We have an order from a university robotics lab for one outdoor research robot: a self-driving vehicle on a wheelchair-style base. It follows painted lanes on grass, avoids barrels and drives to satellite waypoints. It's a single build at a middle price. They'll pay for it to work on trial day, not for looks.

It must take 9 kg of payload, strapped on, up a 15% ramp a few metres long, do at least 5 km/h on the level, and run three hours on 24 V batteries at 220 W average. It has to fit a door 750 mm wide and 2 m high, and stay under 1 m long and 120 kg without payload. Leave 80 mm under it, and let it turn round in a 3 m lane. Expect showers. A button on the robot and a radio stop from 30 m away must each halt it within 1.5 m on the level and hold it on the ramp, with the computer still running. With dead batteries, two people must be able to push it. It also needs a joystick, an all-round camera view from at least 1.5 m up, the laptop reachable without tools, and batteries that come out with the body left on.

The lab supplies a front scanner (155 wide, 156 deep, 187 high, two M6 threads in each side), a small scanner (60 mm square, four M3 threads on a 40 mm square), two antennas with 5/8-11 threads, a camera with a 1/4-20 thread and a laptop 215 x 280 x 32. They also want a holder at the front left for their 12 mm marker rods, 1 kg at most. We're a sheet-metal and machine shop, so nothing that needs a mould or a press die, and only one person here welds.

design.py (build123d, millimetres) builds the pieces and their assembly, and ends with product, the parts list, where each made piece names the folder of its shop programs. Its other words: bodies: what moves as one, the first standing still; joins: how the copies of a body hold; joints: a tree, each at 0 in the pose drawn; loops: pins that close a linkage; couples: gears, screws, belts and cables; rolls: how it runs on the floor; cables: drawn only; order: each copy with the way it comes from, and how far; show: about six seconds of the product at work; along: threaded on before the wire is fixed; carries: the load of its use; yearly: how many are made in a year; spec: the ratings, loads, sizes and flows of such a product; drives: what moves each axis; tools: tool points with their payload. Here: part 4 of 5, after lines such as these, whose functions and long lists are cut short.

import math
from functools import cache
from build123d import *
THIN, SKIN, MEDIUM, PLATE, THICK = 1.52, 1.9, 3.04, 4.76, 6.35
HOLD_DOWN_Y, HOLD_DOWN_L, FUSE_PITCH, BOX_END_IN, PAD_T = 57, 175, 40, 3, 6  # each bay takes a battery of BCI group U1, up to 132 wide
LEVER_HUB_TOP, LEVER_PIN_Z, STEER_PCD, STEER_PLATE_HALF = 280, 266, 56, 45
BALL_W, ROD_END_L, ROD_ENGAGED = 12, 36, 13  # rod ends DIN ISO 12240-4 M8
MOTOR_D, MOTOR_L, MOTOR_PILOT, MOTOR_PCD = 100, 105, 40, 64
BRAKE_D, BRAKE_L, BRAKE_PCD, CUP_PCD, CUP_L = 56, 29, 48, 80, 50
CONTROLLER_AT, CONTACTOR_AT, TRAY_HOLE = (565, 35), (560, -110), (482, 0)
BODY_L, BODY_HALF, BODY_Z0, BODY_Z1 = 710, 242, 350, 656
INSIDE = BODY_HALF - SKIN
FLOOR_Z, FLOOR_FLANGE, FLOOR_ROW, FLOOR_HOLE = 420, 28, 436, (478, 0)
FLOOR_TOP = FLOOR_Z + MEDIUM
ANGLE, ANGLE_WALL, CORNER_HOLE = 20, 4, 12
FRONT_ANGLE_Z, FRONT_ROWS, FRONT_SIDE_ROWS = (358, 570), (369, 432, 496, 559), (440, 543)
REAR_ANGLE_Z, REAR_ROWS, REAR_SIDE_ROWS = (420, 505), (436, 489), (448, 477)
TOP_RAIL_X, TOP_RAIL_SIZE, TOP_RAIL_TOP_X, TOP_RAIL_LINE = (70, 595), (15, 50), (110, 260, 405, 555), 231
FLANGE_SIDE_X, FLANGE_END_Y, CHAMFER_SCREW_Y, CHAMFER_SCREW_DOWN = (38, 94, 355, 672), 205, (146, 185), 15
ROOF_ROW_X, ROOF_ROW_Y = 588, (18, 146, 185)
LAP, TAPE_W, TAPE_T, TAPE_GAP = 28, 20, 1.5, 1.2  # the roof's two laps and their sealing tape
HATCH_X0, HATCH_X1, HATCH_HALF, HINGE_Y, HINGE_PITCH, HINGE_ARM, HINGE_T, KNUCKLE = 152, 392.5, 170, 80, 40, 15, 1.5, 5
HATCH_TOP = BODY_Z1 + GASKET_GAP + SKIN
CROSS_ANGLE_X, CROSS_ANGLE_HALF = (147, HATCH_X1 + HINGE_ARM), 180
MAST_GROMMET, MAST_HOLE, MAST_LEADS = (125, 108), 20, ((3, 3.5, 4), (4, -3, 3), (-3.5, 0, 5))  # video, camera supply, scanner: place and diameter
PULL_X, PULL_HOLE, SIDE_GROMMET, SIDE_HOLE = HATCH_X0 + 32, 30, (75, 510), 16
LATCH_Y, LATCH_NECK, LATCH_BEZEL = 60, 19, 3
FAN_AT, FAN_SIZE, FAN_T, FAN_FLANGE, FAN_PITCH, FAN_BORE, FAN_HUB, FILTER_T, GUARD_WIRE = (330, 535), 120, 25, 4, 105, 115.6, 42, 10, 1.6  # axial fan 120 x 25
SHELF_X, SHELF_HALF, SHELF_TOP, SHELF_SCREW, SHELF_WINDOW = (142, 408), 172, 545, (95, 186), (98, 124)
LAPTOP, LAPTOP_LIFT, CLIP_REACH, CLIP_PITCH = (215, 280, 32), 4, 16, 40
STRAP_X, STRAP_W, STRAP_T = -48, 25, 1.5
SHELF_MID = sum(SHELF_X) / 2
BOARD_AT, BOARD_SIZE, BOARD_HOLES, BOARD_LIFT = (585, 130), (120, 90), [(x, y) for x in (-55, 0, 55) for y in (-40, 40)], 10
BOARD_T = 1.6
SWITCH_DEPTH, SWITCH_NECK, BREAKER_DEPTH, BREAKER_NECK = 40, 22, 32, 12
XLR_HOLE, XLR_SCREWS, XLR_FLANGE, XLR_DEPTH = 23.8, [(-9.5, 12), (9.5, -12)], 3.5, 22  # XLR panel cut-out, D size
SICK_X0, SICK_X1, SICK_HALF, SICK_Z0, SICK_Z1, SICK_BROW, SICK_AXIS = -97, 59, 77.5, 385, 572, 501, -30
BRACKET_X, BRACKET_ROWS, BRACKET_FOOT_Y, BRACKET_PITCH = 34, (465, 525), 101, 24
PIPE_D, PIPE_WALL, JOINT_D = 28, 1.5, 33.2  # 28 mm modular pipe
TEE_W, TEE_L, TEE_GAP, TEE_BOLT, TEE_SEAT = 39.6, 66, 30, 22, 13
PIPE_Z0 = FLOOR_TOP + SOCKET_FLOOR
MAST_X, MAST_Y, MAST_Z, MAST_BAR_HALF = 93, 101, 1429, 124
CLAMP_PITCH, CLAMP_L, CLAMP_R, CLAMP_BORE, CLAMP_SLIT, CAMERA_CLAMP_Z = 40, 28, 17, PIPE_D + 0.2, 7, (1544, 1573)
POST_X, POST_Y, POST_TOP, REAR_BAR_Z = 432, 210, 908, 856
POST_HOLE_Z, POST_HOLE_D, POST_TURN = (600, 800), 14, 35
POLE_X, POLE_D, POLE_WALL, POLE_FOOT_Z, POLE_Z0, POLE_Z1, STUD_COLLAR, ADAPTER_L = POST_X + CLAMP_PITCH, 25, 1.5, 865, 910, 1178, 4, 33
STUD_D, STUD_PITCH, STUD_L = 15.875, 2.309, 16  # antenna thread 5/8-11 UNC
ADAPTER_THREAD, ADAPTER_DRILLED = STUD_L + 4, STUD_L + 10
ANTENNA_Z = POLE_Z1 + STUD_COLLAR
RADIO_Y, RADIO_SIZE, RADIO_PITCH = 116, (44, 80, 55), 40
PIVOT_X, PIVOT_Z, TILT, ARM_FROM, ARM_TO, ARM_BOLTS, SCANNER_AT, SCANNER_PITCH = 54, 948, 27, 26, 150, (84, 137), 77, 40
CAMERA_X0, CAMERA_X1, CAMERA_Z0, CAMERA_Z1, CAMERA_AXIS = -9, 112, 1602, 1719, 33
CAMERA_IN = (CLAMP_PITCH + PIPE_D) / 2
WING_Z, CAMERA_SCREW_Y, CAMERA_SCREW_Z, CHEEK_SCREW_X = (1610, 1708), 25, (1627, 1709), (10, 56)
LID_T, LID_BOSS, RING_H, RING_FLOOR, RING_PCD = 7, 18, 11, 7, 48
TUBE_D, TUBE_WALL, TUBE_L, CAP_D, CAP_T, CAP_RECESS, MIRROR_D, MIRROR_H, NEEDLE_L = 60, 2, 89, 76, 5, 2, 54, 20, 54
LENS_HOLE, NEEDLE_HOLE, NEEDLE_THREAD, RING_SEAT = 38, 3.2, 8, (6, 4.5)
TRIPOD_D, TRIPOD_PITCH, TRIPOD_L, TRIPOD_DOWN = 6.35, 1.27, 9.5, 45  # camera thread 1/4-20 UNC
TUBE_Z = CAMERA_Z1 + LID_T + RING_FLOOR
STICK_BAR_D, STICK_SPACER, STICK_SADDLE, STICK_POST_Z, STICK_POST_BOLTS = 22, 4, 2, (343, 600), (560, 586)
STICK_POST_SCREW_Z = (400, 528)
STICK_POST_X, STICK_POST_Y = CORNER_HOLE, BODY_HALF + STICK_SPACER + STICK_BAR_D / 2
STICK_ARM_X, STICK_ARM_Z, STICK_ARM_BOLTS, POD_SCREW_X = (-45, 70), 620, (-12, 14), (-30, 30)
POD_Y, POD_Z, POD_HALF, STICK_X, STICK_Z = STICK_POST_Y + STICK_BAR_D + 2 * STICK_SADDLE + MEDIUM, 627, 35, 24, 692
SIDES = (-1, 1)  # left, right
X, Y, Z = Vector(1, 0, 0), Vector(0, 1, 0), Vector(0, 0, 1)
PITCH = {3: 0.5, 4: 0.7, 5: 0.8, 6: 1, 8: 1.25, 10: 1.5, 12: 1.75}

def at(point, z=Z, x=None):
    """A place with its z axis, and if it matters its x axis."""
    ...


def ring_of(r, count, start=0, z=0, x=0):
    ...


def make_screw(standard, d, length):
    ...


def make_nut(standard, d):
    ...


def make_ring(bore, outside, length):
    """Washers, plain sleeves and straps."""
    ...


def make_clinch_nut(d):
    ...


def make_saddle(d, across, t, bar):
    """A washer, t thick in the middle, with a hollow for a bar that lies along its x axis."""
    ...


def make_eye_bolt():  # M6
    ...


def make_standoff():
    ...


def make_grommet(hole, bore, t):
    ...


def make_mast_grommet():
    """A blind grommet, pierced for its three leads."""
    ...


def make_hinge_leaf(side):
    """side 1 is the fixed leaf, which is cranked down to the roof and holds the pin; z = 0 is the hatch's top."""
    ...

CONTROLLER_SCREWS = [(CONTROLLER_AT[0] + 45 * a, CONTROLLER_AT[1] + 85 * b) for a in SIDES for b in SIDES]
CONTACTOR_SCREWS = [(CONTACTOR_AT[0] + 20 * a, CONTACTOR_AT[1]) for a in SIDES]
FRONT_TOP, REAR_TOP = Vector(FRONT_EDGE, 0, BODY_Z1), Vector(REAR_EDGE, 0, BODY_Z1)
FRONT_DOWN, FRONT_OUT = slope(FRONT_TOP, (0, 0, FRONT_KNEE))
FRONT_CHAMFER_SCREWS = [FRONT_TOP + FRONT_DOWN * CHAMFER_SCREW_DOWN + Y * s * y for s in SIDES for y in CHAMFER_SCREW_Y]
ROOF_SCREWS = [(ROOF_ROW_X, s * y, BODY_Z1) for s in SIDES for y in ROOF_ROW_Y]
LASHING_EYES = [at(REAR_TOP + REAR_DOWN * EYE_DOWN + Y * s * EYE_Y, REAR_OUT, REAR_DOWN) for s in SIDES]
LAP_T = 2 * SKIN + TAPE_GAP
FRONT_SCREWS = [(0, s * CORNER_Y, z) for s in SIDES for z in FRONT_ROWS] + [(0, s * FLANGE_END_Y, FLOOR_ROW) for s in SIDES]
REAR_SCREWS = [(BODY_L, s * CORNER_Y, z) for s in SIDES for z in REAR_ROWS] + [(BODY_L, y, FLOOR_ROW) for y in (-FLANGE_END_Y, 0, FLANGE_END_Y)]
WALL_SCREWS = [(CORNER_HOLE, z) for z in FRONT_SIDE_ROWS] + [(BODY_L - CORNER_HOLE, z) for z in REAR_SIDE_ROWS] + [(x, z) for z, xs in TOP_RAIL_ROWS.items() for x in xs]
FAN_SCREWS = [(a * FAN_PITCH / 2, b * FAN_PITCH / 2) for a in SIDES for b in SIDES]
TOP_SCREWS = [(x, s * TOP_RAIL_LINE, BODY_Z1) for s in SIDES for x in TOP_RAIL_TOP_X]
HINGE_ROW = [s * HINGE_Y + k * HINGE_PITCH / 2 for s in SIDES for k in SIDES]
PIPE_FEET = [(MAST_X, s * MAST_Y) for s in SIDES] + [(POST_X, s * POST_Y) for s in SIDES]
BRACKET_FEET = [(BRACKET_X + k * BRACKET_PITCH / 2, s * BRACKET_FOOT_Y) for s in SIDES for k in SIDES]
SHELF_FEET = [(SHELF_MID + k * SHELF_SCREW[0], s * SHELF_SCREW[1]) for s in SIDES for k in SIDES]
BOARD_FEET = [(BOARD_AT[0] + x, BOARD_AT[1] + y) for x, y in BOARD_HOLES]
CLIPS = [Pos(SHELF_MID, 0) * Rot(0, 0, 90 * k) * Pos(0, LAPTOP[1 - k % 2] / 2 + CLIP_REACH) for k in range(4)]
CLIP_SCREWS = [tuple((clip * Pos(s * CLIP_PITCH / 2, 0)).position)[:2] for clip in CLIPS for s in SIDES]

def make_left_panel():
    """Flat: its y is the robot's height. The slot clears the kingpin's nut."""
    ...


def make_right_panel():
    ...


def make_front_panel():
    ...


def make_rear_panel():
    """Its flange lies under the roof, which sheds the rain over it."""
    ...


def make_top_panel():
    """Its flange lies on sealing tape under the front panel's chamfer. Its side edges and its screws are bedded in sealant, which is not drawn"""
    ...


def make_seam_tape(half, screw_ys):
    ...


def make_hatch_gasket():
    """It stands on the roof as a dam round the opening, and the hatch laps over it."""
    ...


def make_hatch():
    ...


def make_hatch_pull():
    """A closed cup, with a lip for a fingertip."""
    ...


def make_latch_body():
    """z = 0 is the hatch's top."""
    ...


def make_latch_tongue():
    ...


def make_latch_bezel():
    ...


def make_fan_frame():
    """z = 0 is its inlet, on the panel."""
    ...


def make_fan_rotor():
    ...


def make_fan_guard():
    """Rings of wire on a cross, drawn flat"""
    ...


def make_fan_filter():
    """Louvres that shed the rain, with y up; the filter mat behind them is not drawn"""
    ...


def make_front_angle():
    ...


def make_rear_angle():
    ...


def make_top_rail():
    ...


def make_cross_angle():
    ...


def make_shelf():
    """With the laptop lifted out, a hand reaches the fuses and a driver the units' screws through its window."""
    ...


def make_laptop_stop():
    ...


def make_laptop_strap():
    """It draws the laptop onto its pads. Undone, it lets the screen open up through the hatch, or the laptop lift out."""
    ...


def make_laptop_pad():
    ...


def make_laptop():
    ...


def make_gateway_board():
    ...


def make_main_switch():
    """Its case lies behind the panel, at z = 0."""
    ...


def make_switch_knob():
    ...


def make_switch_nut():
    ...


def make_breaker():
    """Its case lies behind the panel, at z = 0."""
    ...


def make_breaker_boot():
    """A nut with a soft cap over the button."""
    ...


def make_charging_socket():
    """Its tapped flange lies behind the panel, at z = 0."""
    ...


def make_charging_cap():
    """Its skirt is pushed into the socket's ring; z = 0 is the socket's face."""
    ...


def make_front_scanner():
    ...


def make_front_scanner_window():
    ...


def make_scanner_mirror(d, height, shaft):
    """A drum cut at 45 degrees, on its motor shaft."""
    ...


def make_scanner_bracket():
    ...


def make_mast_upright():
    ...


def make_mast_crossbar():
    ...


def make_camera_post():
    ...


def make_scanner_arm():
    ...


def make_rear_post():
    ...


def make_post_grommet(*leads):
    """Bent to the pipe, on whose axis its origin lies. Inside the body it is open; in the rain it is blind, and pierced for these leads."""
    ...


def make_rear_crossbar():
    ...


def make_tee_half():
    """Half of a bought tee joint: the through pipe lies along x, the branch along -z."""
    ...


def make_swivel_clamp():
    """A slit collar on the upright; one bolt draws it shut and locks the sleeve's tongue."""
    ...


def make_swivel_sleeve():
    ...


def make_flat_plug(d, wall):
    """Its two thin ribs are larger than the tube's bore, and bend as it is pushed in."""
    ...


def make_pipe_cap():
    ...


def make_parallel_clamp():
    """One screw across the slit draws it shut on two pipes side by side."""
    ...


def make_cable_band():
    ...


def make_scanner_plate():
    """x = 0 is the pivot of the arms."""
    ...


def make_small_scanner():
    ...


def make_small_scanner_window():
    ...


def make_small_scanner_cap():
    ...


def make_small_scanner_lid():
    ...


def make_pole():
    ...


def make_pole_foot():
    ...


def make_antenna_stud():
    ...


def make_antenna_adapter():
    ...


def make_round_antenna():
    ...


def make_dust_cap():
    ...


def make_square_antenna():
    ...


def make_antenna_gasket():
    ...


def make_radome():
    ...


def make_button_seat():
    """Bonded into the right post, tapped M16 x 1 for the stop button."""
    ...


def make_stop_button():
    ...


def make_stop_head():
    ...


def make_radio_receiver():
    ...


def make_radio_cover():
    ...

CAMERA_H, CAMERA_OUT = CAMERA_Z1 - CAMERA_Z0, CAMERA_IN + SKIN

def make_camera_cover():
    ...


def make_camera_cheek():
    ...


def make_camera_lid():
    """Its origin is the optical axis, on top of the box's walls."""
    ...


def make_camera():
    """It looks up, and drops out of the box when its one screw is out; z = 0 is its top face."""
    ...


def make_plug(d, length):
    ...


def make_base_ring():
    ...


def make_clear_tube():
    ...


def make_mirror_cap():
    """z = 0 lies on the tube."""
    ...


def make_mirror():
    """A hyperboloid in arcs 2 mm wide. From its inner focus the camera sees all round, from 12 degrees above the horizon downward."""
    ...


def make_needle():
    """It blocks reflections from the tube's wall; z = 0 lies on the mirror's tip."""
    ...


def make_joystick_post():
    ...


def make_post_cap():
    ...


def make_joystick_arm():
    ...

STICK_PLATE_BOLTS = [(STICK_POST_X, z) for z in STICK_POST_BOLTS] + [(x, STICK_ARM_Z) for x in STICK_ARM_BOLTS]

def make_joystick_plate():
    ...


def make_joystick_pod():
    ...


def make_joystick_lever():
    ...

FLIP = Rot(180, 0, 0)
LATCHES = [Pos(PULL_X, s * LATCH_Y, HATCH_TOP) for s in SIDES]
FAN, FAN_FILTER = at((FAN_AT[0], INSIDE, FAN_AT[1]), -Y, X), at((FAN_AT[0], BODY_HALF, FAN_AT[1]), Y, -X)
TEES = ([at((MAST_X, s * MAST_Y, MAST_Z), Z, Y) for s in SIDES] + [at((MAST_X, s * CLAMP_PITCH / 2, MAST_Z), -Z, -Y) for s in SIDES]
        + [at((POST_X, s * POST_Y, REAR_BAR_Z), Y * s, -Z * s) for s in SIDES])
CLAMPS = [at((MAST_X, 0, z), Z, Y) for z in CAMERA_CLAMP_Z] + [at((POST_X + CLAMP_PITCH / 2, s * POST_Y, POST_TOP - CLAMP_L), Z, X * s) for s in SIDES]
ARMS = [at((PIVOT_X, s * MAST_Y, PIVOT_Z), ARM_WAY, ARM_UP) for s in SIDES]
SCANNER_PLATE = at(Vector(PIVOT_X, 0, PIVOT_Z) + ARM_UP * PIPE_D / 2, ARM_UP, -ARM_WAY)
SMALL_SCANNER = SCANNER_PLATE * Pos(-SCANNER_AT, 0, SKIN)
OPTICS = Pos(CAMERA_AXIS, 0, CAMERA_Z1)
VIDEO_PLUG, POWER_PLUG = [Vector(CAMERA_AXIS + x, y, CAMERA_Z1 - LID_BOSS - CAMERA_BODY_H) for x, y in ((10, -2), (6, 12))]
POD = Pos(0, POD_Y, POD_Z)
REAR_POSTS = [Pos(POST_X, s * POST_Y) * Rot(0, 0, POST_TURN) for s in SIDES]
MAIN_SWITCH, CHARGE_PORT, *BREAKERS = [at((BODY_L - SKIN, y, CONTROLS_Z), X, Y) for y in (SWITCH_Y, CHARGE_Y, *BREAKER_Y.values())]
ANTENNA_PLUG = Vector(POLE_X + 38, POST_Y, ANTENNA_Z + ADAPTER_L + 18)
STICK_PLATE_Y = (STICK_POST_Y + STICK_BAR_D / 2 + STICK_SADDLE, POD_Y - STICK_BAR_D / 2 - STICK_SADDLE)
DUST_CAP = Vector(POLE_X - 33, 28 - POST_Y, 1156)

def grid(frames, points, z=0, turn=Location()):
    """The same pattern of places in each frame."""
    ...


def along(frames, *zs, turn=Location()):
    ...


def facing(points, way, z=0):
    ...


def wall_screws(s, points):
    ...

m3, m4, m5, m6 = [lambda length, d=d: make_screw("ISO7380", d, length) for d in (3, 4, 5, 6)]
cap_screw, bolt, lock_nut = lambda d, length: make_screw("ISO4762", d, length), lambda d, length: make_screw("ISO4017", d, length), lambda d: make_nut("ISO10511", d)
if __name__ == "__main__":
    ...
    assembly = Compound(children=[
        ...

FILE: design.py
        *[p * make_standoff() for p in facing(BOARD_FEET, Z, FLOOR_TOP)],  # Standoff
        *[p * m3(8) for p in facing(BOARD_FEET, -Z, FLOOR_Z)],  # Standoff screw
        Pos(*BOARD_AT, FLOOR_TOP + BOARD_LIFT) * make_gateway_board(),  # Gateway board-1
        *[p * m3(6) for p in facing(BOARD_FEET, Z, FLOOR_TOP + BOARD_LIFT + BOARD_T)],  # Board screw
        Pos(SHELF_MID, 0, FLOOR_TOP) * make_shelf(),  # Shelf-1
        *[p * m4(8) for p in facing(SHELF_FEET, Z, FLOOR_TOP + SKIN)],  # Shelf screw
        *[Pos(SHELF_MID + k * 80, s * (SHELF_WINDOW[1] + 8), SHELF_TOP) * make_laptop_pad() for s in SIDES for k in SIDES],  # Laptop pad
        Pos(SHELF_MID, 0, SHELF_TOP + LAPTOP_LIFT) * make_laptop(),  # Laptop-1
        Pos(SHELF_MID + STRAP_X, 0, SHELF_TOP) * make_laptop_strap(),  # Laptop strap-1
        *[p * make_laptop_stop() for p in along(CLIPS, SHELF_TOP)],  # Laptop stop
        *[p * m4(8) for p in facing(CLIP_SCREWS, Z, SHELF_TOP + THIN)],  # Clip screw
        *[p * make_clinch_nut(4) for p in facing(CLIP_SCREWS, -Z, SHELF_TOP - SKIN)],  # Clip nut
        Pos(0, 0, SICK_Z0) * make_front_scanner(),  # Front scanner-1
        Pos(0, 0, SICK_Z0) * make_front_scanner_window(),  # Front scanner window-1
        Pos(SICK_AXIS, 0, SICK_BROW - 2) * FLIP * make_scanner_mirror(70, 90, (12, 21.9)),  # Front scanner mirror-1
        *[at((BRACKET_X, s * SICK_HALF, FLOOR_TOP), Z, X * s) * make_scanner_bracket() for s in SIDES],  # Scanner bracket
        *[at((BRACKET_X, s * (SICK_HALF + MEDIUM), z), Y * s) * m6(10) for s in SIDES for z in BRACKET_ROWS],  # Scanner screw
        *[p * m5(16) for p in facing(BRACKET_FEET, Z, FLOOR_TOP + MEDIUM)],  # Bracket screw
        *[p * lock_nut(5) for p in facing(BRACKET_FEET, -Z, FLOOR_Z)],  # Bracket nut

        at((0, -INSIDE, 0), -Y, X) * make_left_panel(),  # Left panel-1
        at((0, BODY_HALF, 0), -Y, X) * make_right_panel(),  # Right panel-1
        wall_screws(1, [SIDE_GROMMET])[0] * make_grommet(SIDE_HOLE, 12, SKIN),  # Side grommet-1
        FAN * make_fan_frame(),  # Fan frame-1
        FAN * make_fan_rotor(),  # Fan rotor-1
        FAN_FILTER * make_fan_filter(),  # Fan filter-1
        FAN * Pos(0, 0, FAN_T) * make_fan_guard(),  # Fan guard-1
        *[p * make_screw("ISO4762", 4, 45) for p in grid([FAN_FILTER], FAN_SCREWS, FILTER_T)],  # Fan screw
        *[p * lock_nut(4) for p in grid([FAN], FAN_SCREWS, FAN_T + GUARD_WIRE)],  # Fan nut
        *[at((SKIN, s * INSIDE, z), -Z * s, X) * make_front_angle() for s, z in zip(SIDES, FRONT_ANGLE_Z)],  # Front angle
        *[at((BODY_L - SKIN, s * INSIDE, z), Z * s, -X) * make_rear_angle() for s, z in zip(SIDES, REAR_ANGLE_Z[::-1])],  # Rear angle
        *[at((x, s * INSIDE, BODY_Z1 - SKIN), X * s, -Y * s) * make_top_rail() for s, x in zip(SIDES, TOP_RAIL_X[::-1])],  # Top rail
        *[p * m4(8) for s in SIDES for p in wall_screws(s, WALL_SCREWS)],  # Wall screw
        *[p * m4(8) for s in SIDES for p in wall_screws(s, [(x, FLOOR_ROW) for x in FLANGE_SIDE_X])],  # Flange screw
        Pos(0, 0, 0) * make_top_panel(),  # Top panel-1
        *[at(p - FRONT_OUT * LAP_T, -FRONT_OUT) * make_clinch_nut(4) for p in FRONT_CHAMFER_SCREWS],  # Clinch nut
        at(FRONT_TOP + FRONT_DOWN * CHAMFER_SCREW_DOWN - FRONT_OUT * (SKIN + TAPE_GAP), FRONT_OUT, FRONT_DOWN) * make_seam_tape(INSIDE - 0.5, CHAMFER_SCREW_Y),  # Front seam tape-1
        *[p * make_ring(PIPE_D - 1, PIPE_D + 8, 3) for p in facing(PIPE_FEET, Z, BODY_Z1)],  # Pipe collar
        *[p * m4(8) for p in facing(TOP_SCREWS, Z)],  # Top screw
        *[at((x + ANGLE - 6, CROSS_ANGLE_HALF, BODY_Z1 - SKIN), -Y, -X) * make_cross_angle() for x in CROSS_ANGLE_X],  # Cross angle
        *[Pos(x, y, BODY_Z1 + t) * m4(8) for x, t in zip(CROSS_ANGLE_X, (0, HINGE_T)) for y in HINGE_ROW],  # Cross angle screw
        Pos(0, 0, BODY_Z1) * make_hatch_gasket(),  # Hatch gasket-1
        Pos(HATCH_X1, 0, HATCH_TOP - SKIN) * make_hatch(),  # Hatch-1
        Pos(PULL_X, 0, HATCH_TOP) * make_hatch_pull(),  # Hatch pull-1
        *[p * make_latch_body() for p in LATCHES],  # Latch body
        *[p * make_latch_tongue() for p in LATCHES],  # Latch tongue
        *[p * make_latch_bezel() for p in LATCHES],  # Latch bezel
        *[Pos(HATCH_X1, s * HINGE_Y, HATCH_TOP) * make_hinge_leaf(1) for s in SIDES],  # Hinge fixed leaf
        *[Pos(HATCH_X1, s * HINGE_Y, HATCH_TOP) * make_hinge_leaf(-1) for s in SIDES],  # Hinge moving leaf
        *[Pos(HATCH_X1 - HINGE_ARM, y, HATCH_TOP + HINGE_T) * m4(10) for y in HINGE_ROW],  # Hatch screw
        *[Pos(HATCH_X1 - HINGE_ARM, y, HATCH_TOP - SKIN) * FLIP * lock_nut(4) for y in HINGE_ROW],  # Hatch nut
        Pos(*MAST_GROMMET, BODY_Z1) * make_mast_grommet(),  # Mast grommet-1
        Pos(0, 0, 0) * make_front_panel(),  # Front panel-1
        *[p * m4(8) for p in facing(FRONT_SCREWS, -X)],  # Front screw
        Pos(0, 0, 0) * make_rear_panel(),  # Rear panel-1
        *[p * m4(8) for p in facing(REAR_SCREWS, X)],  # Rear screw
        *[p * m4(8) for p in facing(FRONT_CHAMFER_SCREWS, FRONT_OUT)],  # Chamfer screw
        Pos(ROOF_ROW_X, 0, BODY_Z1 - SKIN - TAPE_GAP) * make_seam_tape(INSIDE - TOP_RAIL_SIZE[0] - 0.5, ROOF_ROW_Y),  # Rear seam tape-1
        *[p * make_clinch_nut(4) for p in facing(ROOF_SCREWS, -Z, -LAP_T)],  # Roof nut
        *[p * m4(8) for p in facing(ROOF_SCREWS, Z)],  # Roof screw
        *[p * make_eye_bolt() for p in LASHING_EYES],  # Lashing eye
        *[p * make_ring(6.4, 18, 1.6) for p in along(LASHING_EYES, -SKIN - 1.6)],  # Lashing eye washer
        *[p * lock_nut(6) for p in along(LASHING_EYES, -SKIN - 1.6, turn=FLIP)],  # Lashing eye nut
        MAIN_SWITCH * make_main_switch(),  # Main switch-1
        MAIN_SWITCH * Pos(0, 0, SKIN) * make_switch_nut(),  # Main switch nut-1
        MAIN_SWITCH * Pos(0, 0, 9) * make_switch_knob(),  # Main switch knob-1
        BREAKERS[0] * make_breaker(),  # Drive breaker-1
        BREAKERS[1] * make_breaker(),  # Auxiliary breaker-1
        BREAKERS[2] * make_breaker(),  # Charging breaker-1
        *[p * make_breaker_boot() for p in along(BREAKERS, SKIN)],  # Breaker boot
        CHARGE_PORT * Pos(0, 0, 2.5) * make_charging_cap(),  # Charging cap-1
        CHARGE_PORT * make_charging_socket(),  # Charging socket-1
        *[p * m3(6) for p in grid([CHARGE_PORT], XLR_SCREWS, SKIN)],  # Charging socket screw

        *[Pos(MAST_X, s * MAST_Y, PIPE_Z0) * make_mast_upright() for s in SIDES],  # Mast upright
        at((MAST_X, -MAST_BAR_HALF, MAST_Z), Y) * make_mast_crossbar(),  # Mast crossbar-1
        *[Pos(MAST_X, s * CLAMP_PITCH / 2, MAST_Z + TEE_GAP) * make_camera_post() for s in SIDES],  # Camera post
        *[Pos(MAST_X, s * CLAMP_PITCH / 2, CAMERA_Z1 - 1) * make_flat_plug(PIPE_D, PIPE_WALL) for s in SIDES],  # Camera post plug
        *[p * make_rear_post() for p in along(REAR_POSTS, PIPE_Z0)],  # Rear post
        *[p * make_post_grommet() for p in along(REAR_POSTS, POST_HOLE_Z[0])],  # Post grommet
        REAR_POSTS[0] * Pos(0, 0, POST_HOLE_Z[1]) * make_post_grommet("left antenna"),  # Left post seal-1
        REAR_POSTS[1] * Pos(0, 0, POST_HOLE_Z[1]) * make_post_grommet("right antenna", "radio", "radio supply"),  # Right post seal-1
        at((POST_X, TEE_GAP - POST_Y, REAR_BAR_Z), Y, Z) * make_rear_crossbar(),  # Rear crossbar-1
        *[p * Rot(0, 0, a) * make_tee_half() for p in TEES for a in (0, 180)],  # Tee joint half
        *[p * at((0, TEE_SEAT, -TEE_BOLT), Y) * m6(35) for p in TEES],  # Tee screw
        *[p * at((0, -TEE_SEAT, -TEE_BOLT), -Y) * lock_nut(6) for p in TEES],  # Tee nut
        *[p * make_parallel_clamp() for p in CLAMPS],  # Parallel clamp
        *[p * at((0, CLAMP_R, CLAMP_L / 2), Y) * m6(45) for p in CLAMPS],  # Clamp screw
        *[p * at((0, -CLAMP_R, CLAMP_L / 2), -Y) * lock_nut(6) for p in CLAMPS],  # Clamp nut
        *[p * make_pipe_cap() for p in [at((MAST_X, s * MAST_BAR_HALF, MAST_Z), Y * s) for s in SIDES] + along(ARMS, ARM_TO) + [Pos(POST_X, -POST_Y, POST_TOP)]],  # Pipe cap
        *[Pos(MAST_X, s * MAST_Y, PIVOT_Z) * make_swivel_clamp() for s in SIDES],  # Swivel clamp
        *[p * make_swivel_sleeve() for p in ARMS],  # Swivel sleeve
        *[at((PIVOT_X, s * MAST_Y - 5.5, PIVOT_Z), -Y) * m6(20) for s in SIDES],  # Swivel screw
        *[at((PIVOT_X, s * MAST_Y + 5.5, PIVOT_Z), Y) * lock_nut(6) for s in SIDES],  # Swivel nut
        *[p * make_scanner_arm() for p in along(ARMS, ARM_FROM)],  # Scanner arm
        SCANNER_PLATE * make_scanner_plate(),  # Scanner plate-1
        *[p * at((PIPE_D / 2 + SKIN, 0, 0), X) * m5(40) for p in along(ARMS, *ARM_BOLTS)],  # Plate screw
        *[p * at((-PIPE_D / 2, 0, 0), -X) * lock_nut(5) for p in along(ARMS, *ARM_BOLTS)],  # Plate nut
        SMALL_SCANNER * make_small_scanner(),  # Small scanner-1
        SMALL_SCANNER * make_small_scanner_window(),  # Small scanner window-1
        SMALL_SCANNER * make_small_scanner_cap(),  # Small scanner cap-1
        SMALL_SCANNER * make_small_scanner_lid(),  # Small scanner lid-1
        SMALL_SCANNER * Pos(0, 0, 43) * make_scanner_mirror(24, 27, (8, 14.9)),  # Small scanner mirror-1
        *[p * m3(6) for p in grid([SMALL_SCANNER], ring_of(SCANNER_PITCH / math.sqrt(2), 4, 45), -SKIN, FLIP)],  # Small scanner screw
        Pos(MAST_X, MAST_Y, 688) * make_cable_band(),  # Cable band-1

        *[Pos(POLE_X, s * POST_Y, POLE_FOOT_Z) * make_pole_foot() for s in SIDES],  # Pole foot
        *[Pos(POLE_X, s * POST_Y, POLE_Z0) * make_pole() for s in SIDES],  # Antenna pole
        *[Pos(POLE_X, s * POST_Y, POLE_Z0 + 10) * make_ring(POLE_D, POLE_D + 6, 22) for s in SIDES],  # Pole strap
        *[Pos(POLE_X, s * POST_Y, POLE_Z1) * make_antenna_stud() for s in SIDES],  # Antenna stud
        Pos(POLE_X, POST_Y, ANTENNA_Z) * make_antenna_adapter(),  # Antenna adapter-1
        Pos(POLE_X, -POST_Y, ANTENNA_Z) * Rot(0, 0, -40) * make_round_antenna(),  # Round antenna-1
        at(DUST_CAP - Z * 11 - Y * 5, Y, -X) * make_dust_cap(),  # Dust cap-1
        Pos(POLE_X, POST_Y, ANTENNA_Z + ADAPTER_L) * make_square_antenna(),  # Square antenna-1
        Pos(POLE_X, POST_Y, ANTENNA_Z + ADAPTER_L) * make_antenna_gasket(),  # Square antenna gasket-1
        Pos(POLE_X, POST_Y, ANTENNA_Z + ADAPTER_L) * make_radome(),  # Square antenna radome-1
        at(ANTENNA_PLUG, -Z) * make_plug(12, 30),  # Antenna plug-1
        Pos(POST_X, POST_Y, POST_TOP) * make_button_seat(),  # Button seat-1
        Pos(POST_X, POST_Y, POST_TOP + 1.5) * make_stop_button(),  # Emergency stop button-1
        Pos(POST_X, POST_Y, POST_TOP + 1.5) * make_stop_head(),  # Emergency stop head-1
        Pos(POST_X, RADIO_Y, REAR_BAR_Z + JOINT_D / 2) * make_radio_receiver(),  # Radio stop receiver-1
        Pos(POST_X, RADIO_Y, REAR_BAR_Z + JOINT_D / 2) * make_radio_cover(),  # Radio stop cover-1
        *[Pos(POST_X, RADIO_Y + s * RADIO_PITCH / 2, REAR_BAR_Z - PIPE_D / 2) * FLIP * m5(40) for s in SIDES],  # Radio screw
        *[at((POST_X, RADIO_Y + s * RADIO_PITCH / 2, REAR_BAR_Z + JOINT_D / 2), -Z, Y) * make_saddle(5, 13, (JOINT_D - PIPE_D) / 2, PIPE_D) for s in SIDES],  # Radio saddle

        Pos(0, 0, CAMERA_Z0) * make_camera_cover(),  # Camera cover-1
        Pos(0, 0, CAMERA_Z0) * make_camera_cheek(),  # Camera cheek-1
        at((CAMERA_X0 + 2 * SKIN, CAMERA_SCREW_Y, CAMERA_SCREW_Z[0]), X) * make_clinch_nut(3),  # Cheek nut-1
        OPTICS * make_camera_lid(),  # Camera lid-1
        *[at((CAMERA_X0, CAMERA_SCREW_Y, z), -X) * m3(6) for z in CAMERA_SCREW_Z],  # Cover screw
        *[at((x, CAMERA_OUT, CAMERA_SCREW_Z[1]), Y) * m3(6) for x in CHEEK_SCREW_X],  # Cheek screw
        *[at((MAST_X, CAMERA_OUT, z), Y) * cap_screw(4, 80) for z in WING_Z],  # Wing screw
        *[at((MAST_X, -CAMERA_OUT, z), -Y, (1, 0, 0.6)) * make_nut("DIN315", 4) for z in WING_Z],  # Wing nut
        OPTICS * Pos(0, 0, -LID_BOSS) * make_camera(),  # Camera-1
        OPTICS * at((0, CAMERA_OUT, -LID_BOSS - TRIPOD_DOWN), Y) * make_screw("ISO7380", TRIPOD_D, TRIPOD_L),  # Camera screw-1
        at(VIDEO_PLUG, -Z) * make_plug(12, 48),  # Video plug-1
        at(POWER_PLUG, -Z) * make_plug(9, 40),  # Camera power plug-1
        OPTICS * Pos(0, 0, LID_T) * make_base_ring(),  # Base ring-1
        *[p * cap_screw(3, 25) for p in grid([OPTICS], ring_of(RING_PCD / 2, 3), RING_SEAT[1] - LID_BOSS, FLIP)],  # Ring screw
        Pos(CAMERA_AXIS, 0, TUBE_Z) * make_clear_tube(),  # Clear tube-1
        Pos(CAMERA_AXIS, 0, TUBE_Z + TUBE_L) * make_mirror_cap(),  # Mirror cap-1
        Pos(CAMERA_AXIS, 0, TUBE_Z + TUBE_L) * make_mirror(),  # Mirror-1
        Pos(CAMERA_AXIS, 0, TUBE_Z + TUBE_L - MIRROR_H) * make_needle(),  # Needle-1
        Pos(CAMERA_AXIS, 0, TUBE_Z + TUBE_L + CAP_T - CAP_RECESS) * cap_screw(3, 30),  # Needle screw-1

        Pos(STICK_POST_X, STICK_POST_Y, STICK_POST_Z[0]) * make_joystick_post(),  # Joystick post-1
        Pos(STICK_POST_X, STICK_POST_Y, STICK_POST_Z[0]) * make_post_cap(),  # Post cap-1
        *[at((STICK_POST_X, BODY_HALF, z), Y, Z) * make_saddle(6, 20, STICK_SPACER, STICK_BAR_D) for z in STICK_POST_SCREW_Z],  # Post spacer
        *[at((STICK_POST_X, INSIDE - ANGLE_WALL, z), -Y) * cap_screw(6, 25) for z in STICK_POST_SCREW_Z],  # Post screw
        at((0, STICK_PLATE_Y[1], 0), -Y, X) * make_joystick_plate(),  # Joystick plate-1
        at((STICK_ARM_X[0], POD_Y, STICK_ARM_Z), X, Z) * make_joystick_arm(),  # Joystick arm-1
        *[at((x, STICK_PLATE_Y[k], z), Y * SIDES[k], (Z, X)[k]) * make_saddle(5, 13, STICK_SADDLE, STICK_BAR_D) for (x, z), k in zip(STICK_PLATE_BOLTS, (0, 0, 1, 1))],  # Joystick saddle
        *[at((x, (STICK_POST_Y - STICK_BAR_D / 2, STICK_PLATE_Y[0])[k], z), -Y) * m5(35) for (x, z), k in zip(STICK_PLATE_BOLTS, (0, 0, 1, 1))],  # Joystick screw
        *[at((x, (STICK_PLATE_Y[1], POD_Y + STICK_BAR_D / 2)[k], z), Y) * lock_nut(5) for (x, z), k in zip(STICK_PLATE_BOLTS, (0, 0, 1, 1))],  # Joystick nut
        POD * make_joystick_pod(),  # Joystick pod-1
        Pos(STICK_X, POD_Y, STICK_Z) * make_joystick_lever(),  # Joystick lever-1
        *[Pos(x, POD_Y, STICK_ARM_Z - STICK_BAR_D / 2) * FLIP * m5(30) for x in POD_SCREW_X],  # Pod screw
    ])


# ---------------------------------------------------------------- the product

BLUE, BLACK, CARBON, SILVER, TYRE = "#1c2a55 paint", "#16171a paint", "#23282e paint", "#77787a paint", "#85857f rubber"
STEEL, SHEET_STEEL, TURNING_STEEL, GEAR_STEEL = "mild steel S235", "steel DC01", "free-cutting steel 11SMnPb30", "case-hardening steel 16MnCr5"
ALLOY, SHEET_ALLOY, PROFILE_ALLOY = "aluminium 6061-T6", "aluminium 5052-H32", "aluminium 6063-T6"

MADE = {
    ("structural steel S355", BLUE): ["Side rail", "Cross tube"],
    (STEEL, BLUE): ["Rail cap", "Rail sleeve", "Kingpin housing", "Seat post", "Grab handle", "Footrest socket", "Footrest stub", "Gearbox hanger", "Steering plate", "Steering stop", "Apron rib"],
    (STEEL, BLACK): ["Steering arm", "Steering lever", "Lever hub", "Hold-down bar", "Mast crossbar", "Camera post", "Scanner arm", "Rear post", "Rear crossbar", "Joystick plate"],
    ("structural steel S355", BLACK): ["Kingpin", "Fork"],
    (STEEL, "#4a4444 paint"): ["Mast upright"],
    (STEEL, "zinc steel"): ["Tie rod"],
    (SHEET_STEEL, BLACK): ["Battery box", "Battery box end", "Battery box handle", "Battery lid", "Controller tray"],
    (SHEET_STEEL, "#4b4f55 paint"): ["Apron", "Front rim half"],
    (SHEET_STEEL, SILVER): ["Outer rim", "Inner rim"],
    (TURNING_STEEL, "zinc steel"): ["Link spacer", "Axle spacer", "Hub spacer", "Bearing spacer", "Hub washer"],
    (GEAR_STEEL, "blackened steel"): ["Motor pinion", "First gear", "Countershaft", "Output gear", "Seal sleeve"],
    ("alloy steel 42CrMo4", "zinc steel"): ["Output shaft"],
    (ALLOY, SILVER): ["Spoke centre"],
    (ALLOY, BLACK): ["Joystick post"],
    (ALLOY, "#0f4a38 paint"): ["Joystick arm"],
    (ALLOY, "#3a3c40 anodised aluminium"): ["Gear case", "Gear cover"],
    (ALLOY, "aluminium"): ["Pipe socket", "Antenna stud"],
    (ALLOY, "#17181b anodised aluminium"): ["Front hub", "Parallel clamp", "Pole foot", "Button seat", "Camera lid", "Base ring", "Mirror cap", "Needle"],
    (ALLOY, "#6d7277 anodised aluminium"): ["Antenna adapter"],
    (ALLOY, "polished aluminium"): ["Mirror"],
    (PROFILE_ALLOY, "aluminium"): ["Front angle", "Rear angle", "Top rail", "Cross angle"],
    (PROFILE_ALLOY, "#e6cf2e paint"): ["Antenna pole"],
    (SHEET_ALLOY, CARBON): ["Left panel", "Right panel", "Front panel", "Rear panel", "Top panel", "Hatch"],
    (SHEET_ALLOY, "aluminium"): ["Body floor", "Shelf", "Laptop stop", "Scanner bracket"],
    (SHEET_ALLOY, BLACK): ["Scanner plate"],
    (SHEET_ALLOY, "#e4e6e8 paint"): ["Camera cover", "Camera cheek"],
    ("acrylic", "clear"): ["Clear tube"],
    ("ASA", "black plastic"): ["Brake cover"],
    ("FR4", "green"): ["Gateway board"],
}
SHARED_FOLDER = {"Link spacer": "spacer", "Axle spacer": "spacer"}

STANDARD = {
    "ISO7380 M3x6": ["Board screw", "Small scanner screw", "Cover screw", "Cheek screw", "Charging socket screw"],
    "ISO7380 M3x8": ["Standoff screw"],
    "ISO7380 M4x8": ["Tray screw", "Shelf screw", "Clip screw"],
    "ISO7380 M4x10": ["Fuse screw", "Unit screw"],
    "ISO7380 M4x12": ["Brake cover screw"],
    "ISO7380 M5x16": ["Bracket screw", "Apron screw", "Tray hanger screw"],
    "ISO7380 M5x40": ["Plate screw"],
    "ISO7380 M6x10": ["Scanner screw"],
    "ISO4762 M3x25": ["Ring screw"],
    "ISO4762 M3x30": ["Needle screw"],
    "ISO4762 M3x40": ["Brake screw"],
    "ISO4762 M4x80": ["Wing screw"],
    "ISO4762 M5x16": ["Case screw", "Motor screw"],
    "ISO4762 M6x16": ["Steering motor screw"],
    "ISO4762 M6x25": ["Post screw"],
    "ISO4762 M8x16": ["Spoke screw"],
    "ISO4017 M6x10": ["Rim bolt"],
    f"ROD M6x{HOLD_DOWN_L}": ["Hold-down rod"],
    "ISO4017 M8x16": ["Hanger bolt", "Socket bolt", "Footrest bolt"],
    "ISO4017 M8x20": ["Seat bolt"],
    "ISO4017 M8x25": ["Wheel bolt"],
    "ISO4017 M8x40": ["Link bolt"],
    "ISO4017 M8x100": ["Front axle"],
    "ISO4026 M6x8": ["Socket set screw"],
    "ISO4035 M8": ["Jam nut"],
    "ISO10511 M4": ["Hatch nut", "Fan nut"],
    "ISO10511 M5": ["Bracket nut", "Plate nut", "Joystick nut"],
    "ISO10511 M6": ["Hold-down nut", "Front rim nut", "Tee nut", "Clamp nut", "Swivel nut", "Lashing eye nut"],
    "ISO10511 M8": ["Link nut", "Axle nut"],
    "ISO10511 M10": ["Kingpin nut"],
    "DIN1587 M6": ["Rim nut"],
    "DIN315 M4": ["Wing nut"],
    "ISO7089 M8": ["Axle washer"],
    "ISO7089 M10": ["Kingpin washer"],
    "ISO2338 4x8": ["Chassis dowel", "Arm dowel"],
    "ISO2338 4x16": ["Case dowel"],
    "ISO2338 5x24": ["Lever pin"],
    "CLINCH M3": ["Cheek nut"],
    "CLINCH M4": ["Clinch nut", "Flange nut", "Shelf nut", "Clip nut", "Unit nut", "Roof nut"],
    "BEARING 608": ["Front bearing inner", "Front bearing outer"],
    "BEARING 6000": ["Countershaft bearing inner", "Countershaft bearing outer"],
    "BEARING 6003": ["Kingpin bearing inner", "Kingpin bearing outer"],
    "BEARING 6204": ["Output bearing inner", "Output bearing outer"],
}
BLACK_SCREWS = {
    "ISO7380 M4x8": ["Wall screw", "Flange screw", "Top screw", "Cross angle screw", "Front screw", "Rear screw", "Chamfer screw", "Roof screw"],
    "ISO7380 M4x10": ["Hatch screw"],
    "ISO4762 M4x45": ["Fan screw"],
    "ISO7380 M5x30": ["Pod screw"],
    "ISO7380 M5x35": ["Joystick screw"],
    "ISO7380 M5x40": ["Radio screw"],
    "ISO7380 M6x16": ["Front rim screw"],
    "ISO7380 M6x20": ["Swivel screw"],
    "ISO7380 M6x35": ["Tee screw"],
    "ISO7380 M6x45": ["Clamp screw"],
    "ISO4017 M8x35": ["Box bolt"],
}
# Screws that have neither a lock nut nor a wing nut are bought with thread lock on them; where that would crack ABS or ASA, with a nylon patch.
PATCHED = [f"{name} screw" for name in ("Apron", "Tray", "Tray hanger", "Shelf", "Clip", "Unit", "Standoff", "Board", "Wall", "Flange", "Top", "Cross angle", "Front", "Rear", "Chamfer", "Roof", "Post",
                                        "Scanner", "Small scanner", "Cover", "Cheek", "Ring", "Needle", "Socket set", "Fuse", "Spoke", "Motor", "Case", "Brake", "Steering motor", "Charging socket")]
PATCHED += [f"{name} bolt" for name in ("Hanger", "Socket", "Seat", "Wheel", "Rim", "Box", "Footrest")]
LOCKS = dict.fromkeys(PATCHED, " with thread lock") | dict.fromkeys(["Pod screw", "Radio screw", "Brake cover screw", "Hold-down rod"], " with nylon patch")


def standard(size, name):
    return {"bought": size + LOCKS.get(name, "")}


def tapped(points, way, d, depth, male=False, pitch=None):
    return [{"male": male, "d": d, "pitch": pitch or PITCH[d], "from": Vector(p), "to": Vector(p) + way * depth} for p in points]


def bought(name, material, finish, grams, threads=None, **more):
    return {"bought": name, "material": material, "finish": finish, "grams": grams, **({"threads": threads} if threads else {}), **more}


def cased(name, finish, grams):
    return bought(name, "aluminium", finish, grams)


def breaker(amps):
    return bought(f"thermal circuit breaker 32 V {amps} A, push to reset, neck M12 x 1", "PA6-GF30", "black plastic", 30, tapped([(0, 0)], Z, BREAKER_NECK, 9, True, 1))


MOTOR = "brushed DC motor 24 V 210 W, 2750 rpm, 0.73 N m, 2.1 N m peak, with suppression capacitors"
BRAKE = "spring-applied brake 1 N m, 24 V, bore 8, 56 x 29, with latching hand release and release switch"
ENCODER = "incremental encoder, 500 lines, 5 V, bore 8"
STEERING = "worm gear motor 24 V 50 W, 20 rpm, 12 N m, with potentiometer, suppression capacitors and a sealed worm end with an 8 mm hexagon socket for turning by hand"
SICK = "laser scanner LMS200, 24 V 20 W, 180 degrees, with mirror motor and encoder"
HOKUYO = "laser scanner UTM-30LX, 12 V 8 W, 270 degrees, with mirror motor and encoder"
SQUARE = "satellite antenna, 122 square, 5/8-11 mount"
JOYSTICK = "wheelchair joystick, two axes, spring centred, with mode toggle, battery gauge and two M5 inserts"
STOP = "low emergency stop button M16 x 1, latching, 2 NC"
RADIO = "radio stop receiver 12 V, 50 m, two NO contacts that the sender's heartbeat holds closed, with two M5 inserts"
ROD_END = "rod end DIN ISO 12240-4 K, bore 8, tapped M8"
HINGE = "cranked torque hinge 60 x 44 x 1.5, 0.8 N m, stainless steel"
LATCH = "sealed quarter-turn latch with detent, neck M19 x 1, grip 26"
SWITCH = "rotary battery switch, two poles, 32 V 100 A, neck M22 x 1.5"
BLOWER = "cooling fan 24 V 3.8 W, 120 square, 25 deep, 135 m3/h"
SWIVEL = "swivel joint for 28 mm pipe"
CODED_PLUGS = ["Controller plug", "Left drive plug", "Right drive plug", "Command plug", "Steering plug"]
FRONT_TYRE, DRIVE_TYRE = "pneumatic tyre 2.50-4 with inner tube, 220 x 65, 75 kg", "pneumatic tyre 2.50-10 with inner tube, 396 x 68, 120 kg"  # all four are run at 2 bar
ANTENNA_THREAD = tapped([(0, 0)], Z, STUD_D, STUD_L + 2, pitch=STUD_PITCH)
PLANNED_THREADS = {
    "Antenna stud": tapped([(0, 0, STUD_COLLAR + 4)], Z, STUD_D, STUD_L - 4, True, STUD_PITCH),
    "Antenna adapter": tapped([(0, 0)], Z, STUD_D, ADAPTER_THREAD, pitch=STUD_PITCH) + tapped([(0, 0, ADAPTER_L + 4)], Z, STUD_D, STUD_L - 4, True, STUD_PITCH),
}

BOUGHT = {
    "Motor stator": bought(MOTOR, "steel", "#2a2b2e paint", 1900, tapped(ring_of(MOTOR_PCD / 2, 4, 45), -Z, 5, 12) + tapped(ring_of(BRAKE_PCD / 2, 3, 0, -MOTOR_L), Z, 3, 10)
                           + tapped(ring_of(CUP_PCD / 2, 2, 90, -MOTOR_L), Z, 4, 10)),
    "Motor rotor": bought(MOTOR, "steel", "copper", 1100),
    "Brake body": bought(BRAKE, STEEL, "zinc steel", 305),
    "Brake disc": bought(BRAKE, "steel", "black linings", 25),
    "Brake release lever": bought(BRAKE, STEEL, "#b01c24 paint", 70),
    "Lead plug": bought("sealed keyed in-line plug and socket, 4 poles, 3 A, coding A", "PA6", "black plastic", 6),
    "Signal plug": bought("sealed keyed in-line plug and socket, 5 poles, 3 A, coding B", "PA6", "black plastic", 6),
    **{name: bought(f"keyed latching plug for the motor controller, 75 A, coding {k}", "PA6-GF30", "black plastic", 35) for k, name in enumerate(CODED_PLUGS, 1)},
    "Encoder body": bought(ENCODER, "PA6-GF30", "black plastic", 25),
    "Encoder disc": bought(ENCODER, "aluminium", "aluminium", 4),
    "Steering motor": bought(STEERING, "aluminium", "#2a2b2e paint", 1150, tapped(ring_of(STEER_PCD / 2, 3, 60), Z, 6, 14)),
    "Steering motor shaft": bought(STEERING, "steel", "steel", 70),
    "Motor controller": bought("wheelchair motor controller 24 V, 2 x 40 A, sealed to IP54, with brake outputs, a steering channel, an enable loop and a charger inhibit", "aluminium", "#2a2b2e paint", 1100,
                               tapped([(x - CONTROLLER_AT[0], y - CONTROLLER_AT[1]) for x, y in CONTROLLER_SCREWS], Z, 4, 9)),
    "Stop contactor": bought("contactor 24 V 80 A, coil 12 V 3 W, auxiliary contacts 2 NO and 1 NC, with precharge resistor and return diode", "PA6-GF30", "black plastic", 280,
                             tapped([(x - CONTACTOR_AT[0], 0) for x, _ in CONTACTOR_SCREWS], Z, 4, 9)),
    "Battery": bought("sealed lead-acid battery 12 V 35 Ah, 420 Wh", "ABS", "#3b3d40 plastic", 11000),
    "Battery pad": bought("self-adhesive foam strip 40 x 6", "foam", "black foam", 8),
    "Battery side pad": bought("self-adhesive foam strip 40 x 10", "foam", "black foam", 2),
    "Laptop pad": bought("self-adhesive foam strip 15 x 6", "foam", "black foam", 0.3),
    "Main fuse": bought("fuse holder with an 80 A and a 30 A fuse", "PA6-GF30", "black plastic", 70, tapped([(0, s * FUSE_PITCH / 2) for s in SIDES], Z, 4, 9)),
    "Battery plug": bought("keyed in-line battery plug and socket, 2 x 120 A and 2 x 45 A", "PC", "grey plastic", 70),
    "Main switch": bought(SWITCH, "PA6", "black plastic", 170, tapped([(0, 0)], Z, SWITCH_NECK, 9, True, 1.5)),
    "Main switch nut": bought(SWITCH, "PA6", "black plastic", 3, tapped([(0, 0)], Z, SWITCH_NECK, 5, pitch=1.5)),
    "Main switch knob": bought(SWITCH, "PA6", "red plastic", 10),
    "Drive breaker": breaker(50),
    "Auxiliary breaker": breaker(15),
    "Charging breaker": breaker(10),
    "Breaker boot": bought("sealing boot with nut M12 x 1", "PA6", "black plastic", 2, tapped([(0, 0)], Z, BREAKER_NECK, 7.5, pitch=1)),
    "Charging cap": bought("sealing cap for a female XLR socket", "rubber", "black rubber", 3),
    "Fan frame": bought(BLOWER, "PBT-GF30", "black plastic", 101.5),
    "Fan rotor": bought(BLOWER, "PBT-GF30", "dark grey plastic", 70),
    "Fan guard": bought("wire finger guard for a 120 mm fan", "zinc steel", "chrome", 40),
    "Fan filter": bought("louvred filter for a 120 mm fan, IP54", "ASA", "black plastic", 75),
    "Charging socket": bought("XLR panel socket, female, D size, 3 poles, 50 V 16 A, flange tapped M3", "zinc", "nickel", 25, tapped(XLR_SCREWS, -Z, 3, XLR_FLANGE)),
    "Converter 12 V": cased("DC converter 24 V to 12 V, 150 W", "aluminium", 600),
    "Converter 5 V": cased("DC converter 24 V to 5 V, 25 W", "aluminium", 150),
    "Converter 24 V": cased("DC converter 18 to 36 V in, regulated 24 V out, 50 W", "aluminium", 200),
    "Fuse block": cased("fuse block 32 V, six blade fuses, with a minus bar", "black plastic", 160),
    "Fuse block 12 V": cased("fuse block 32 V, six blade fuses, with a minus bar", "black plastic", 160),
    "Video capture": cased("USB video capture box 5 V 2 W", "grey plastic", 70),
    "USB hub": cased("USB hub 5 V, four ports and three serial ports", "black plastic", 140),
    "Satellite receiver": cased("differential satellite receiver 12 V 5 W, two antenna inputs", "#d8c22a paint", 800),
    "Gyro": cased("fibre-optic gyro 12 V 3 W", "aluminium", 420),
    "Laptop": bought("laptop 12 inch, 12 V 60 W", "ABS", "#35373b plastic", 1800),
    "Front scanner": bought(SICK, "aluminium", "#3f9bd8 paint", 3900, [t for s in SIDES for t in tapped([(BRACKET_X, s * SICK_HALF, z - SICK_Z0) for z in BRACKET_ROWS], -Y * s, 6, 10)]),
    "Front scanner window": bought(SICK, "PC", "#0e0e10 plastic", 450),
    "Front scanner mirror": bought(SICK, "aluminium", "chrome", 150),
    "Small scanner": bought(HOKUYO, "aluminium", "#1b1c20 paint", 150, tapped(ring_of(SCANNER_PITCH / math.sqrt(2), 4, 45), Z, 3, 6)),
    "Small scanner window": bought(HOKUYO, "PC", "#0e0e10 plastic", 12),
    "Small scanner cap": bought(HOKUYO, "PC", "#d9531e plastic", 22),
    "Small scanner lid": bought(HOKUYO, "PC", "#1b1c20 plastic", 14),
    "Small scanner mirror": bought(HOKUYO, "aluminium", "chrome", 12),
    "Camera": bought("video camera 12 V 4 W, with lens", "aluminium", "#8c8f90 paint", 260, tapped([(0, CAMERA_IN, -TRIPOD_DOWN)], -Y, TRIPOD_D, TRIPOD_L, pitch=TRIPOD_PITCH)),
    "Camera screw": bought("button head screw 1/4-20 x 3/8 with thread lock", "steel", "zinc steel", 3.7, tapped([(0, 0)], -Z, TRIPOD_D, TRIPOD_L, True, TRIPOD_PITCH)),
    "Video plug": bought("video plug", "PVC", "#d9b83a plastic", 8),
    "Antenna plug": bought("TNC plug with a sleeve", "PVC", "#d9b83a plastic", 10),
    "Camera power plug": bought("DC plug 5.5 x 2.1", "PVC", "black plastic", 5),
    "Round antenna": bought("satellite antenna, 166 round, 5/8-11 mount", "ASA", "#dcdedd plastic", 450, ANTENNA_THREAD),
    "Dust cap": bought("dust cap for an antenna socket", "rubber", "black rubber", 2),
    "Square antenna": bought(SQUARE, "ASA", "#dfe1e4 plastic", 480, ANTENNA_THREAD),
    "Square antenna gasket": bought(SQUARE, "ASA", "black plastic", 15),
    "Square antenna radome": bought(SQUARE, "ASA", "#eceef0 plastic", 80),
    "Emergency stop button": bought(STOP, "PA6", "black plastic", 12, tapped([(0, 0)], -Z, 16, 10, True, 1)),
    "Emergency stop head": bought(STOP, "PA6", "#7d1a24 plastic", 6),
    "Radio stop receiver": bought(RADIO, "ABS", "#1b1c20 plastic", 130, tapped([(0, s * RADIO_PITCH / 2) for s in SIDES], Z, 5, 10)),
    "Radio stop cover": bought(RADIO, "ABS", "#6e1a28 plastic", 3),
    "Joystick pod": bought(JOYSTICK, "ABS", "#1d1e21 plastic", 520, tapped([(x, 0, 4) for x in POD_SCREW_X], Z, 5, 11)),
    "Joystick lever": bought(JOYSTICK, "ABS", "#17181a plastic", 30),
    "Front tyre": bought(FRONT_TYRE, "rubber", TYRE, 520),
    "Front inner tube": bought(FRONT_TYRE, "butyl rubber", "black rubber", 130, flexible=True),
    "Drive tyre": bought(DRIVE_TYRE, "rubber", TYRE, 1200),
    "Drive inner tube": bought(DRIVE_TYRE, "butyl rubber", "black rubber", 260, flexible=True),
    "Rod end": bought(ROD_END, "zinc steel", "zinc steel", 33, tapped([(ROD_END_L, 0, 0)], -X, 8, 16)),
    "Rod end ball": bought(ROD_END, "bearing steel", "chrome", 10),
    "Kingpin bush": bought("flanged composite bush 14 x 16 x 12, flange 22", "bronze", "bronze", 6),
    "Shaft seal": bought("rotary shaft seal 30 x 47 x 7, type A, nbr", "rubber", "black rubber", 16),
    "Circlip": bought("bore circlip DIN 472 47 x 1.75, groove 49.5 x 1.85", "spring steel", "blackened spring steel", 6.5, flexible=True),
    "Pinion key": bought("parallel key DIN6885 A 2 x 2 x 10, steel C45", "steel C45", "bright steel", 0.3),
    "Brake key": bought("parallel key DIN6885 A 2 x 2 x 8, steel C45", "steel C45", "bright steel", 0.2),
    "Countershaft key": bought("parallel key DIN6885 A 5 x 5 x 12, steel C45", "steel C45", "bright steel", 2.1),
    "Gear key": bought("parallel key DIN6885 A 6 x 6 x 20, steel C45", "steel C45", "bright steel", 5.3),
    "Wheel key": bought("parallel key DIN6885 A 6 x 6 x 25, steel C45", "steel C45", "bright steel", 6.7),
    "Tee joint half": bought("half of a tee clamp for 28 mm pipe", "steel", BLACK, 70),
    "Swivel clamp": bought(SWIVEL, "steel", BLACK, 70),
    "Swivel sleeve": bought(SWIVEL, "steel", BLACK, 75),
    "Pipe cap": bought("domed cap for 28 mm pipe", "ASA", "#17181a plastic", 5),
    "Camera post plug": bought("ribbed plug for tube 28 x 1.5", "HDPE", "black plastic", 1.1, flexible=True),
    "Rail plug": bought("ribbed tube plug 50 x 25", "HDPE", "black plastic", 7),
    "Reflector": bought("self-adhesive red reflector 42 x 30", "acrylic", "#b01c34 plastic", 14),
    "Hinge fixed leaf": bought(HINGE, "stainless steel 304", BLACK, 23),
    "Hinge moving leaf": bought(HINGE, "stainless steel 304", BLACK, 17),
    "Latch body": bought(LATCH, "zinc", BLACK, 40, tapped([(0, 0, -SKIN)], Z, LATCH_NECK, SKIN + LATCH_BEZEL, True, 1)),
    "Latch tongue": bought(LATCH, "zinc steel", BLACK, 34),
    "Latch bezel": bought(LATCH, "zinc", BLACK, 4, tapped([(0, 0)], Z, LATCH_NECK, LATCH_BEZEL, pitch=1)),
    "Hatch gasket": bought("self-adhesive closed-cell EPDM foam strip 6 x 3", "foam", "black foam", 3),
    "Front seam tape": bought("self-adhesive EPDM sealing tape 20 x 1.5", "rubber EPDM", "black rubber", 16),
    "Rear seam tape": bought("self-adhesive EPDM sealing tape 20 x 1.5", "rubber EPDM", "black rubber", 15),
    "Pipe collar": bought("self-adhesive EPDM sealing collar 27 x 36 x 3", "rubber EPDM", "black rubber", 1.5),
    "Lashing eye": bought("eye bolt M6, 75 kg, steel C15E, zinc-plated", "forged steel C15E", "zinc steel", 45, tapped([(0, 0)], -Z, 6, 13, True)),
    "Lashing eye washer": bought("large washer ISO 7093 M6, 6.4 x 18 x 1.6", "zinc steel", "zinc steel", 2.8),
    "Standoff": bought("hexagon standoff M3 x 10, female", "brass", "brass", 1.6, tapped([(0, 0)], Z, 3, BOARD_LIFT)),
    "Post spacer": bought("saddle washer M6, 20 across, for 22 mm tube", "aluminium", "#17181b anodised aluminium", 4),
    "Joystick saddle": bought("saddle washer M5, 13 across, for 22 mm tube", "aluminium", "#17181b anodised aluminium", 0.8),
    "Radio saddle": bought("saddle washer M5, 13 across, for 28 mm tube", "aluminium", "#17181b anodised aluminium", 0.9),
    "Post cap": bought("end cap for 22 mm tube, 42 long", "rubber", "black rubber", 9),
    "Rivet nut": bought("blind rivet nut M5, flat head, sheet 0.5-3, steel", "zinc steel", "zinc steel", 1.96, tapped([(0, 0, -6.5)], -Z, 5, 5.5)),
    "Box nut": bought("hexagon weld nut DIN 929 M8", STEEL, BLACK, 6.5, tapped([(0, 0, -0.8)], Z, 8, 7.3)),
    "Hold-down weld nut": bought("hexagon weld nut DIN 929 M6", STEEL, BLACK, 3.2, tapped([(0, 0, -0.8)], Z, 6, 5.8)),
    "Hatch pull": bought("round flush pull for a 30 mm hole", "ASA", "black plastic", 4),
    "Side grommet": bought("rubber grommet for a 16 mm hole, 16 x 12, 2 mm panel", "rubber", "black rubber", 1.44, flexible=True),
    "Post grommet": bought("rubber grommet for a 14 mm hole, 14 x 10, 1.5 mm panel", "rubber", "black rubber", 1.06, flexible=True),
    "Power grommet": bought("rubber grommet for a 40 mm hole, 40 x 32, 2 mm panel", "rubber", "black rubber", 5, flexible=True),
    "Floor grommet": bought("rubber grommet for a 50 mm hole, 50 x 42, 3 mm panel", "rubber", "black rubber", 8, flexible=True),
    "Mast grommet": bought("blind rubber grommet for a 20 mm hole, 2 mm panel", "rubber", "black rubber", 2.3, flexible=True),
    "Left post seal": bought("blind rubber grommet for a 14 mm hole, 1.5 mm panel", "rubber", "black rubber", 1.5, flexible=True),
    "Right post seal": bought("blind rubber grommet for a 14 mm hole, 1.5 mm panel", "rubber", "black rubber", 1.5, flexible=True),
    "Brake cover grommet": bought("rubber grommet for an 8 mm hole, 8 x 4, 2 mm panel", "rubber", "black rubber", 0.5, flexible=True),
    "Laptop strap": bought("hook-and-loop band 25 wide", "fabric", "#222226 fabric", 10),
    "Cable band": bought("hook-and-loop band 38 wide", "fabric", "#222226 fabric", 6),
    "Pole strap": bought("hook-and-loop band 22 wide", "fabric", "#e0c840 fabric", 3),
}


def run(piece, first, last=None):
    return [f"{piece}-{k}" for k in range(first, (last or first) + 1)]


def of(side, *pieces):
    """The copies on one side (0 left, 1 right); (piece, n) where a side has n of them."""
    counts = [p if isinstance(p, tuple) else (p, 1) for p in pieces]
    return [name for piece, n in counts for name in run(piece, side * n + 1, (side + 1) * n)]


def put(copies, way=None, travel=60, **more):
    return {"put": [copies] if isinstance(copies, str) else copies, **({"from": way, "travel": travel} if way is not None else {}), **more}


def group(name, *steps):
    return {"group": name, "steps": list(steps)}


def bearing(name, k):
    return [f"{name} bearing inner-{k}", f"{name} bearing outer-{k}"]


BODIES, JOINS, JOINTS, COUPLES, LOOPS = {"frame": []}, [], [], [], []
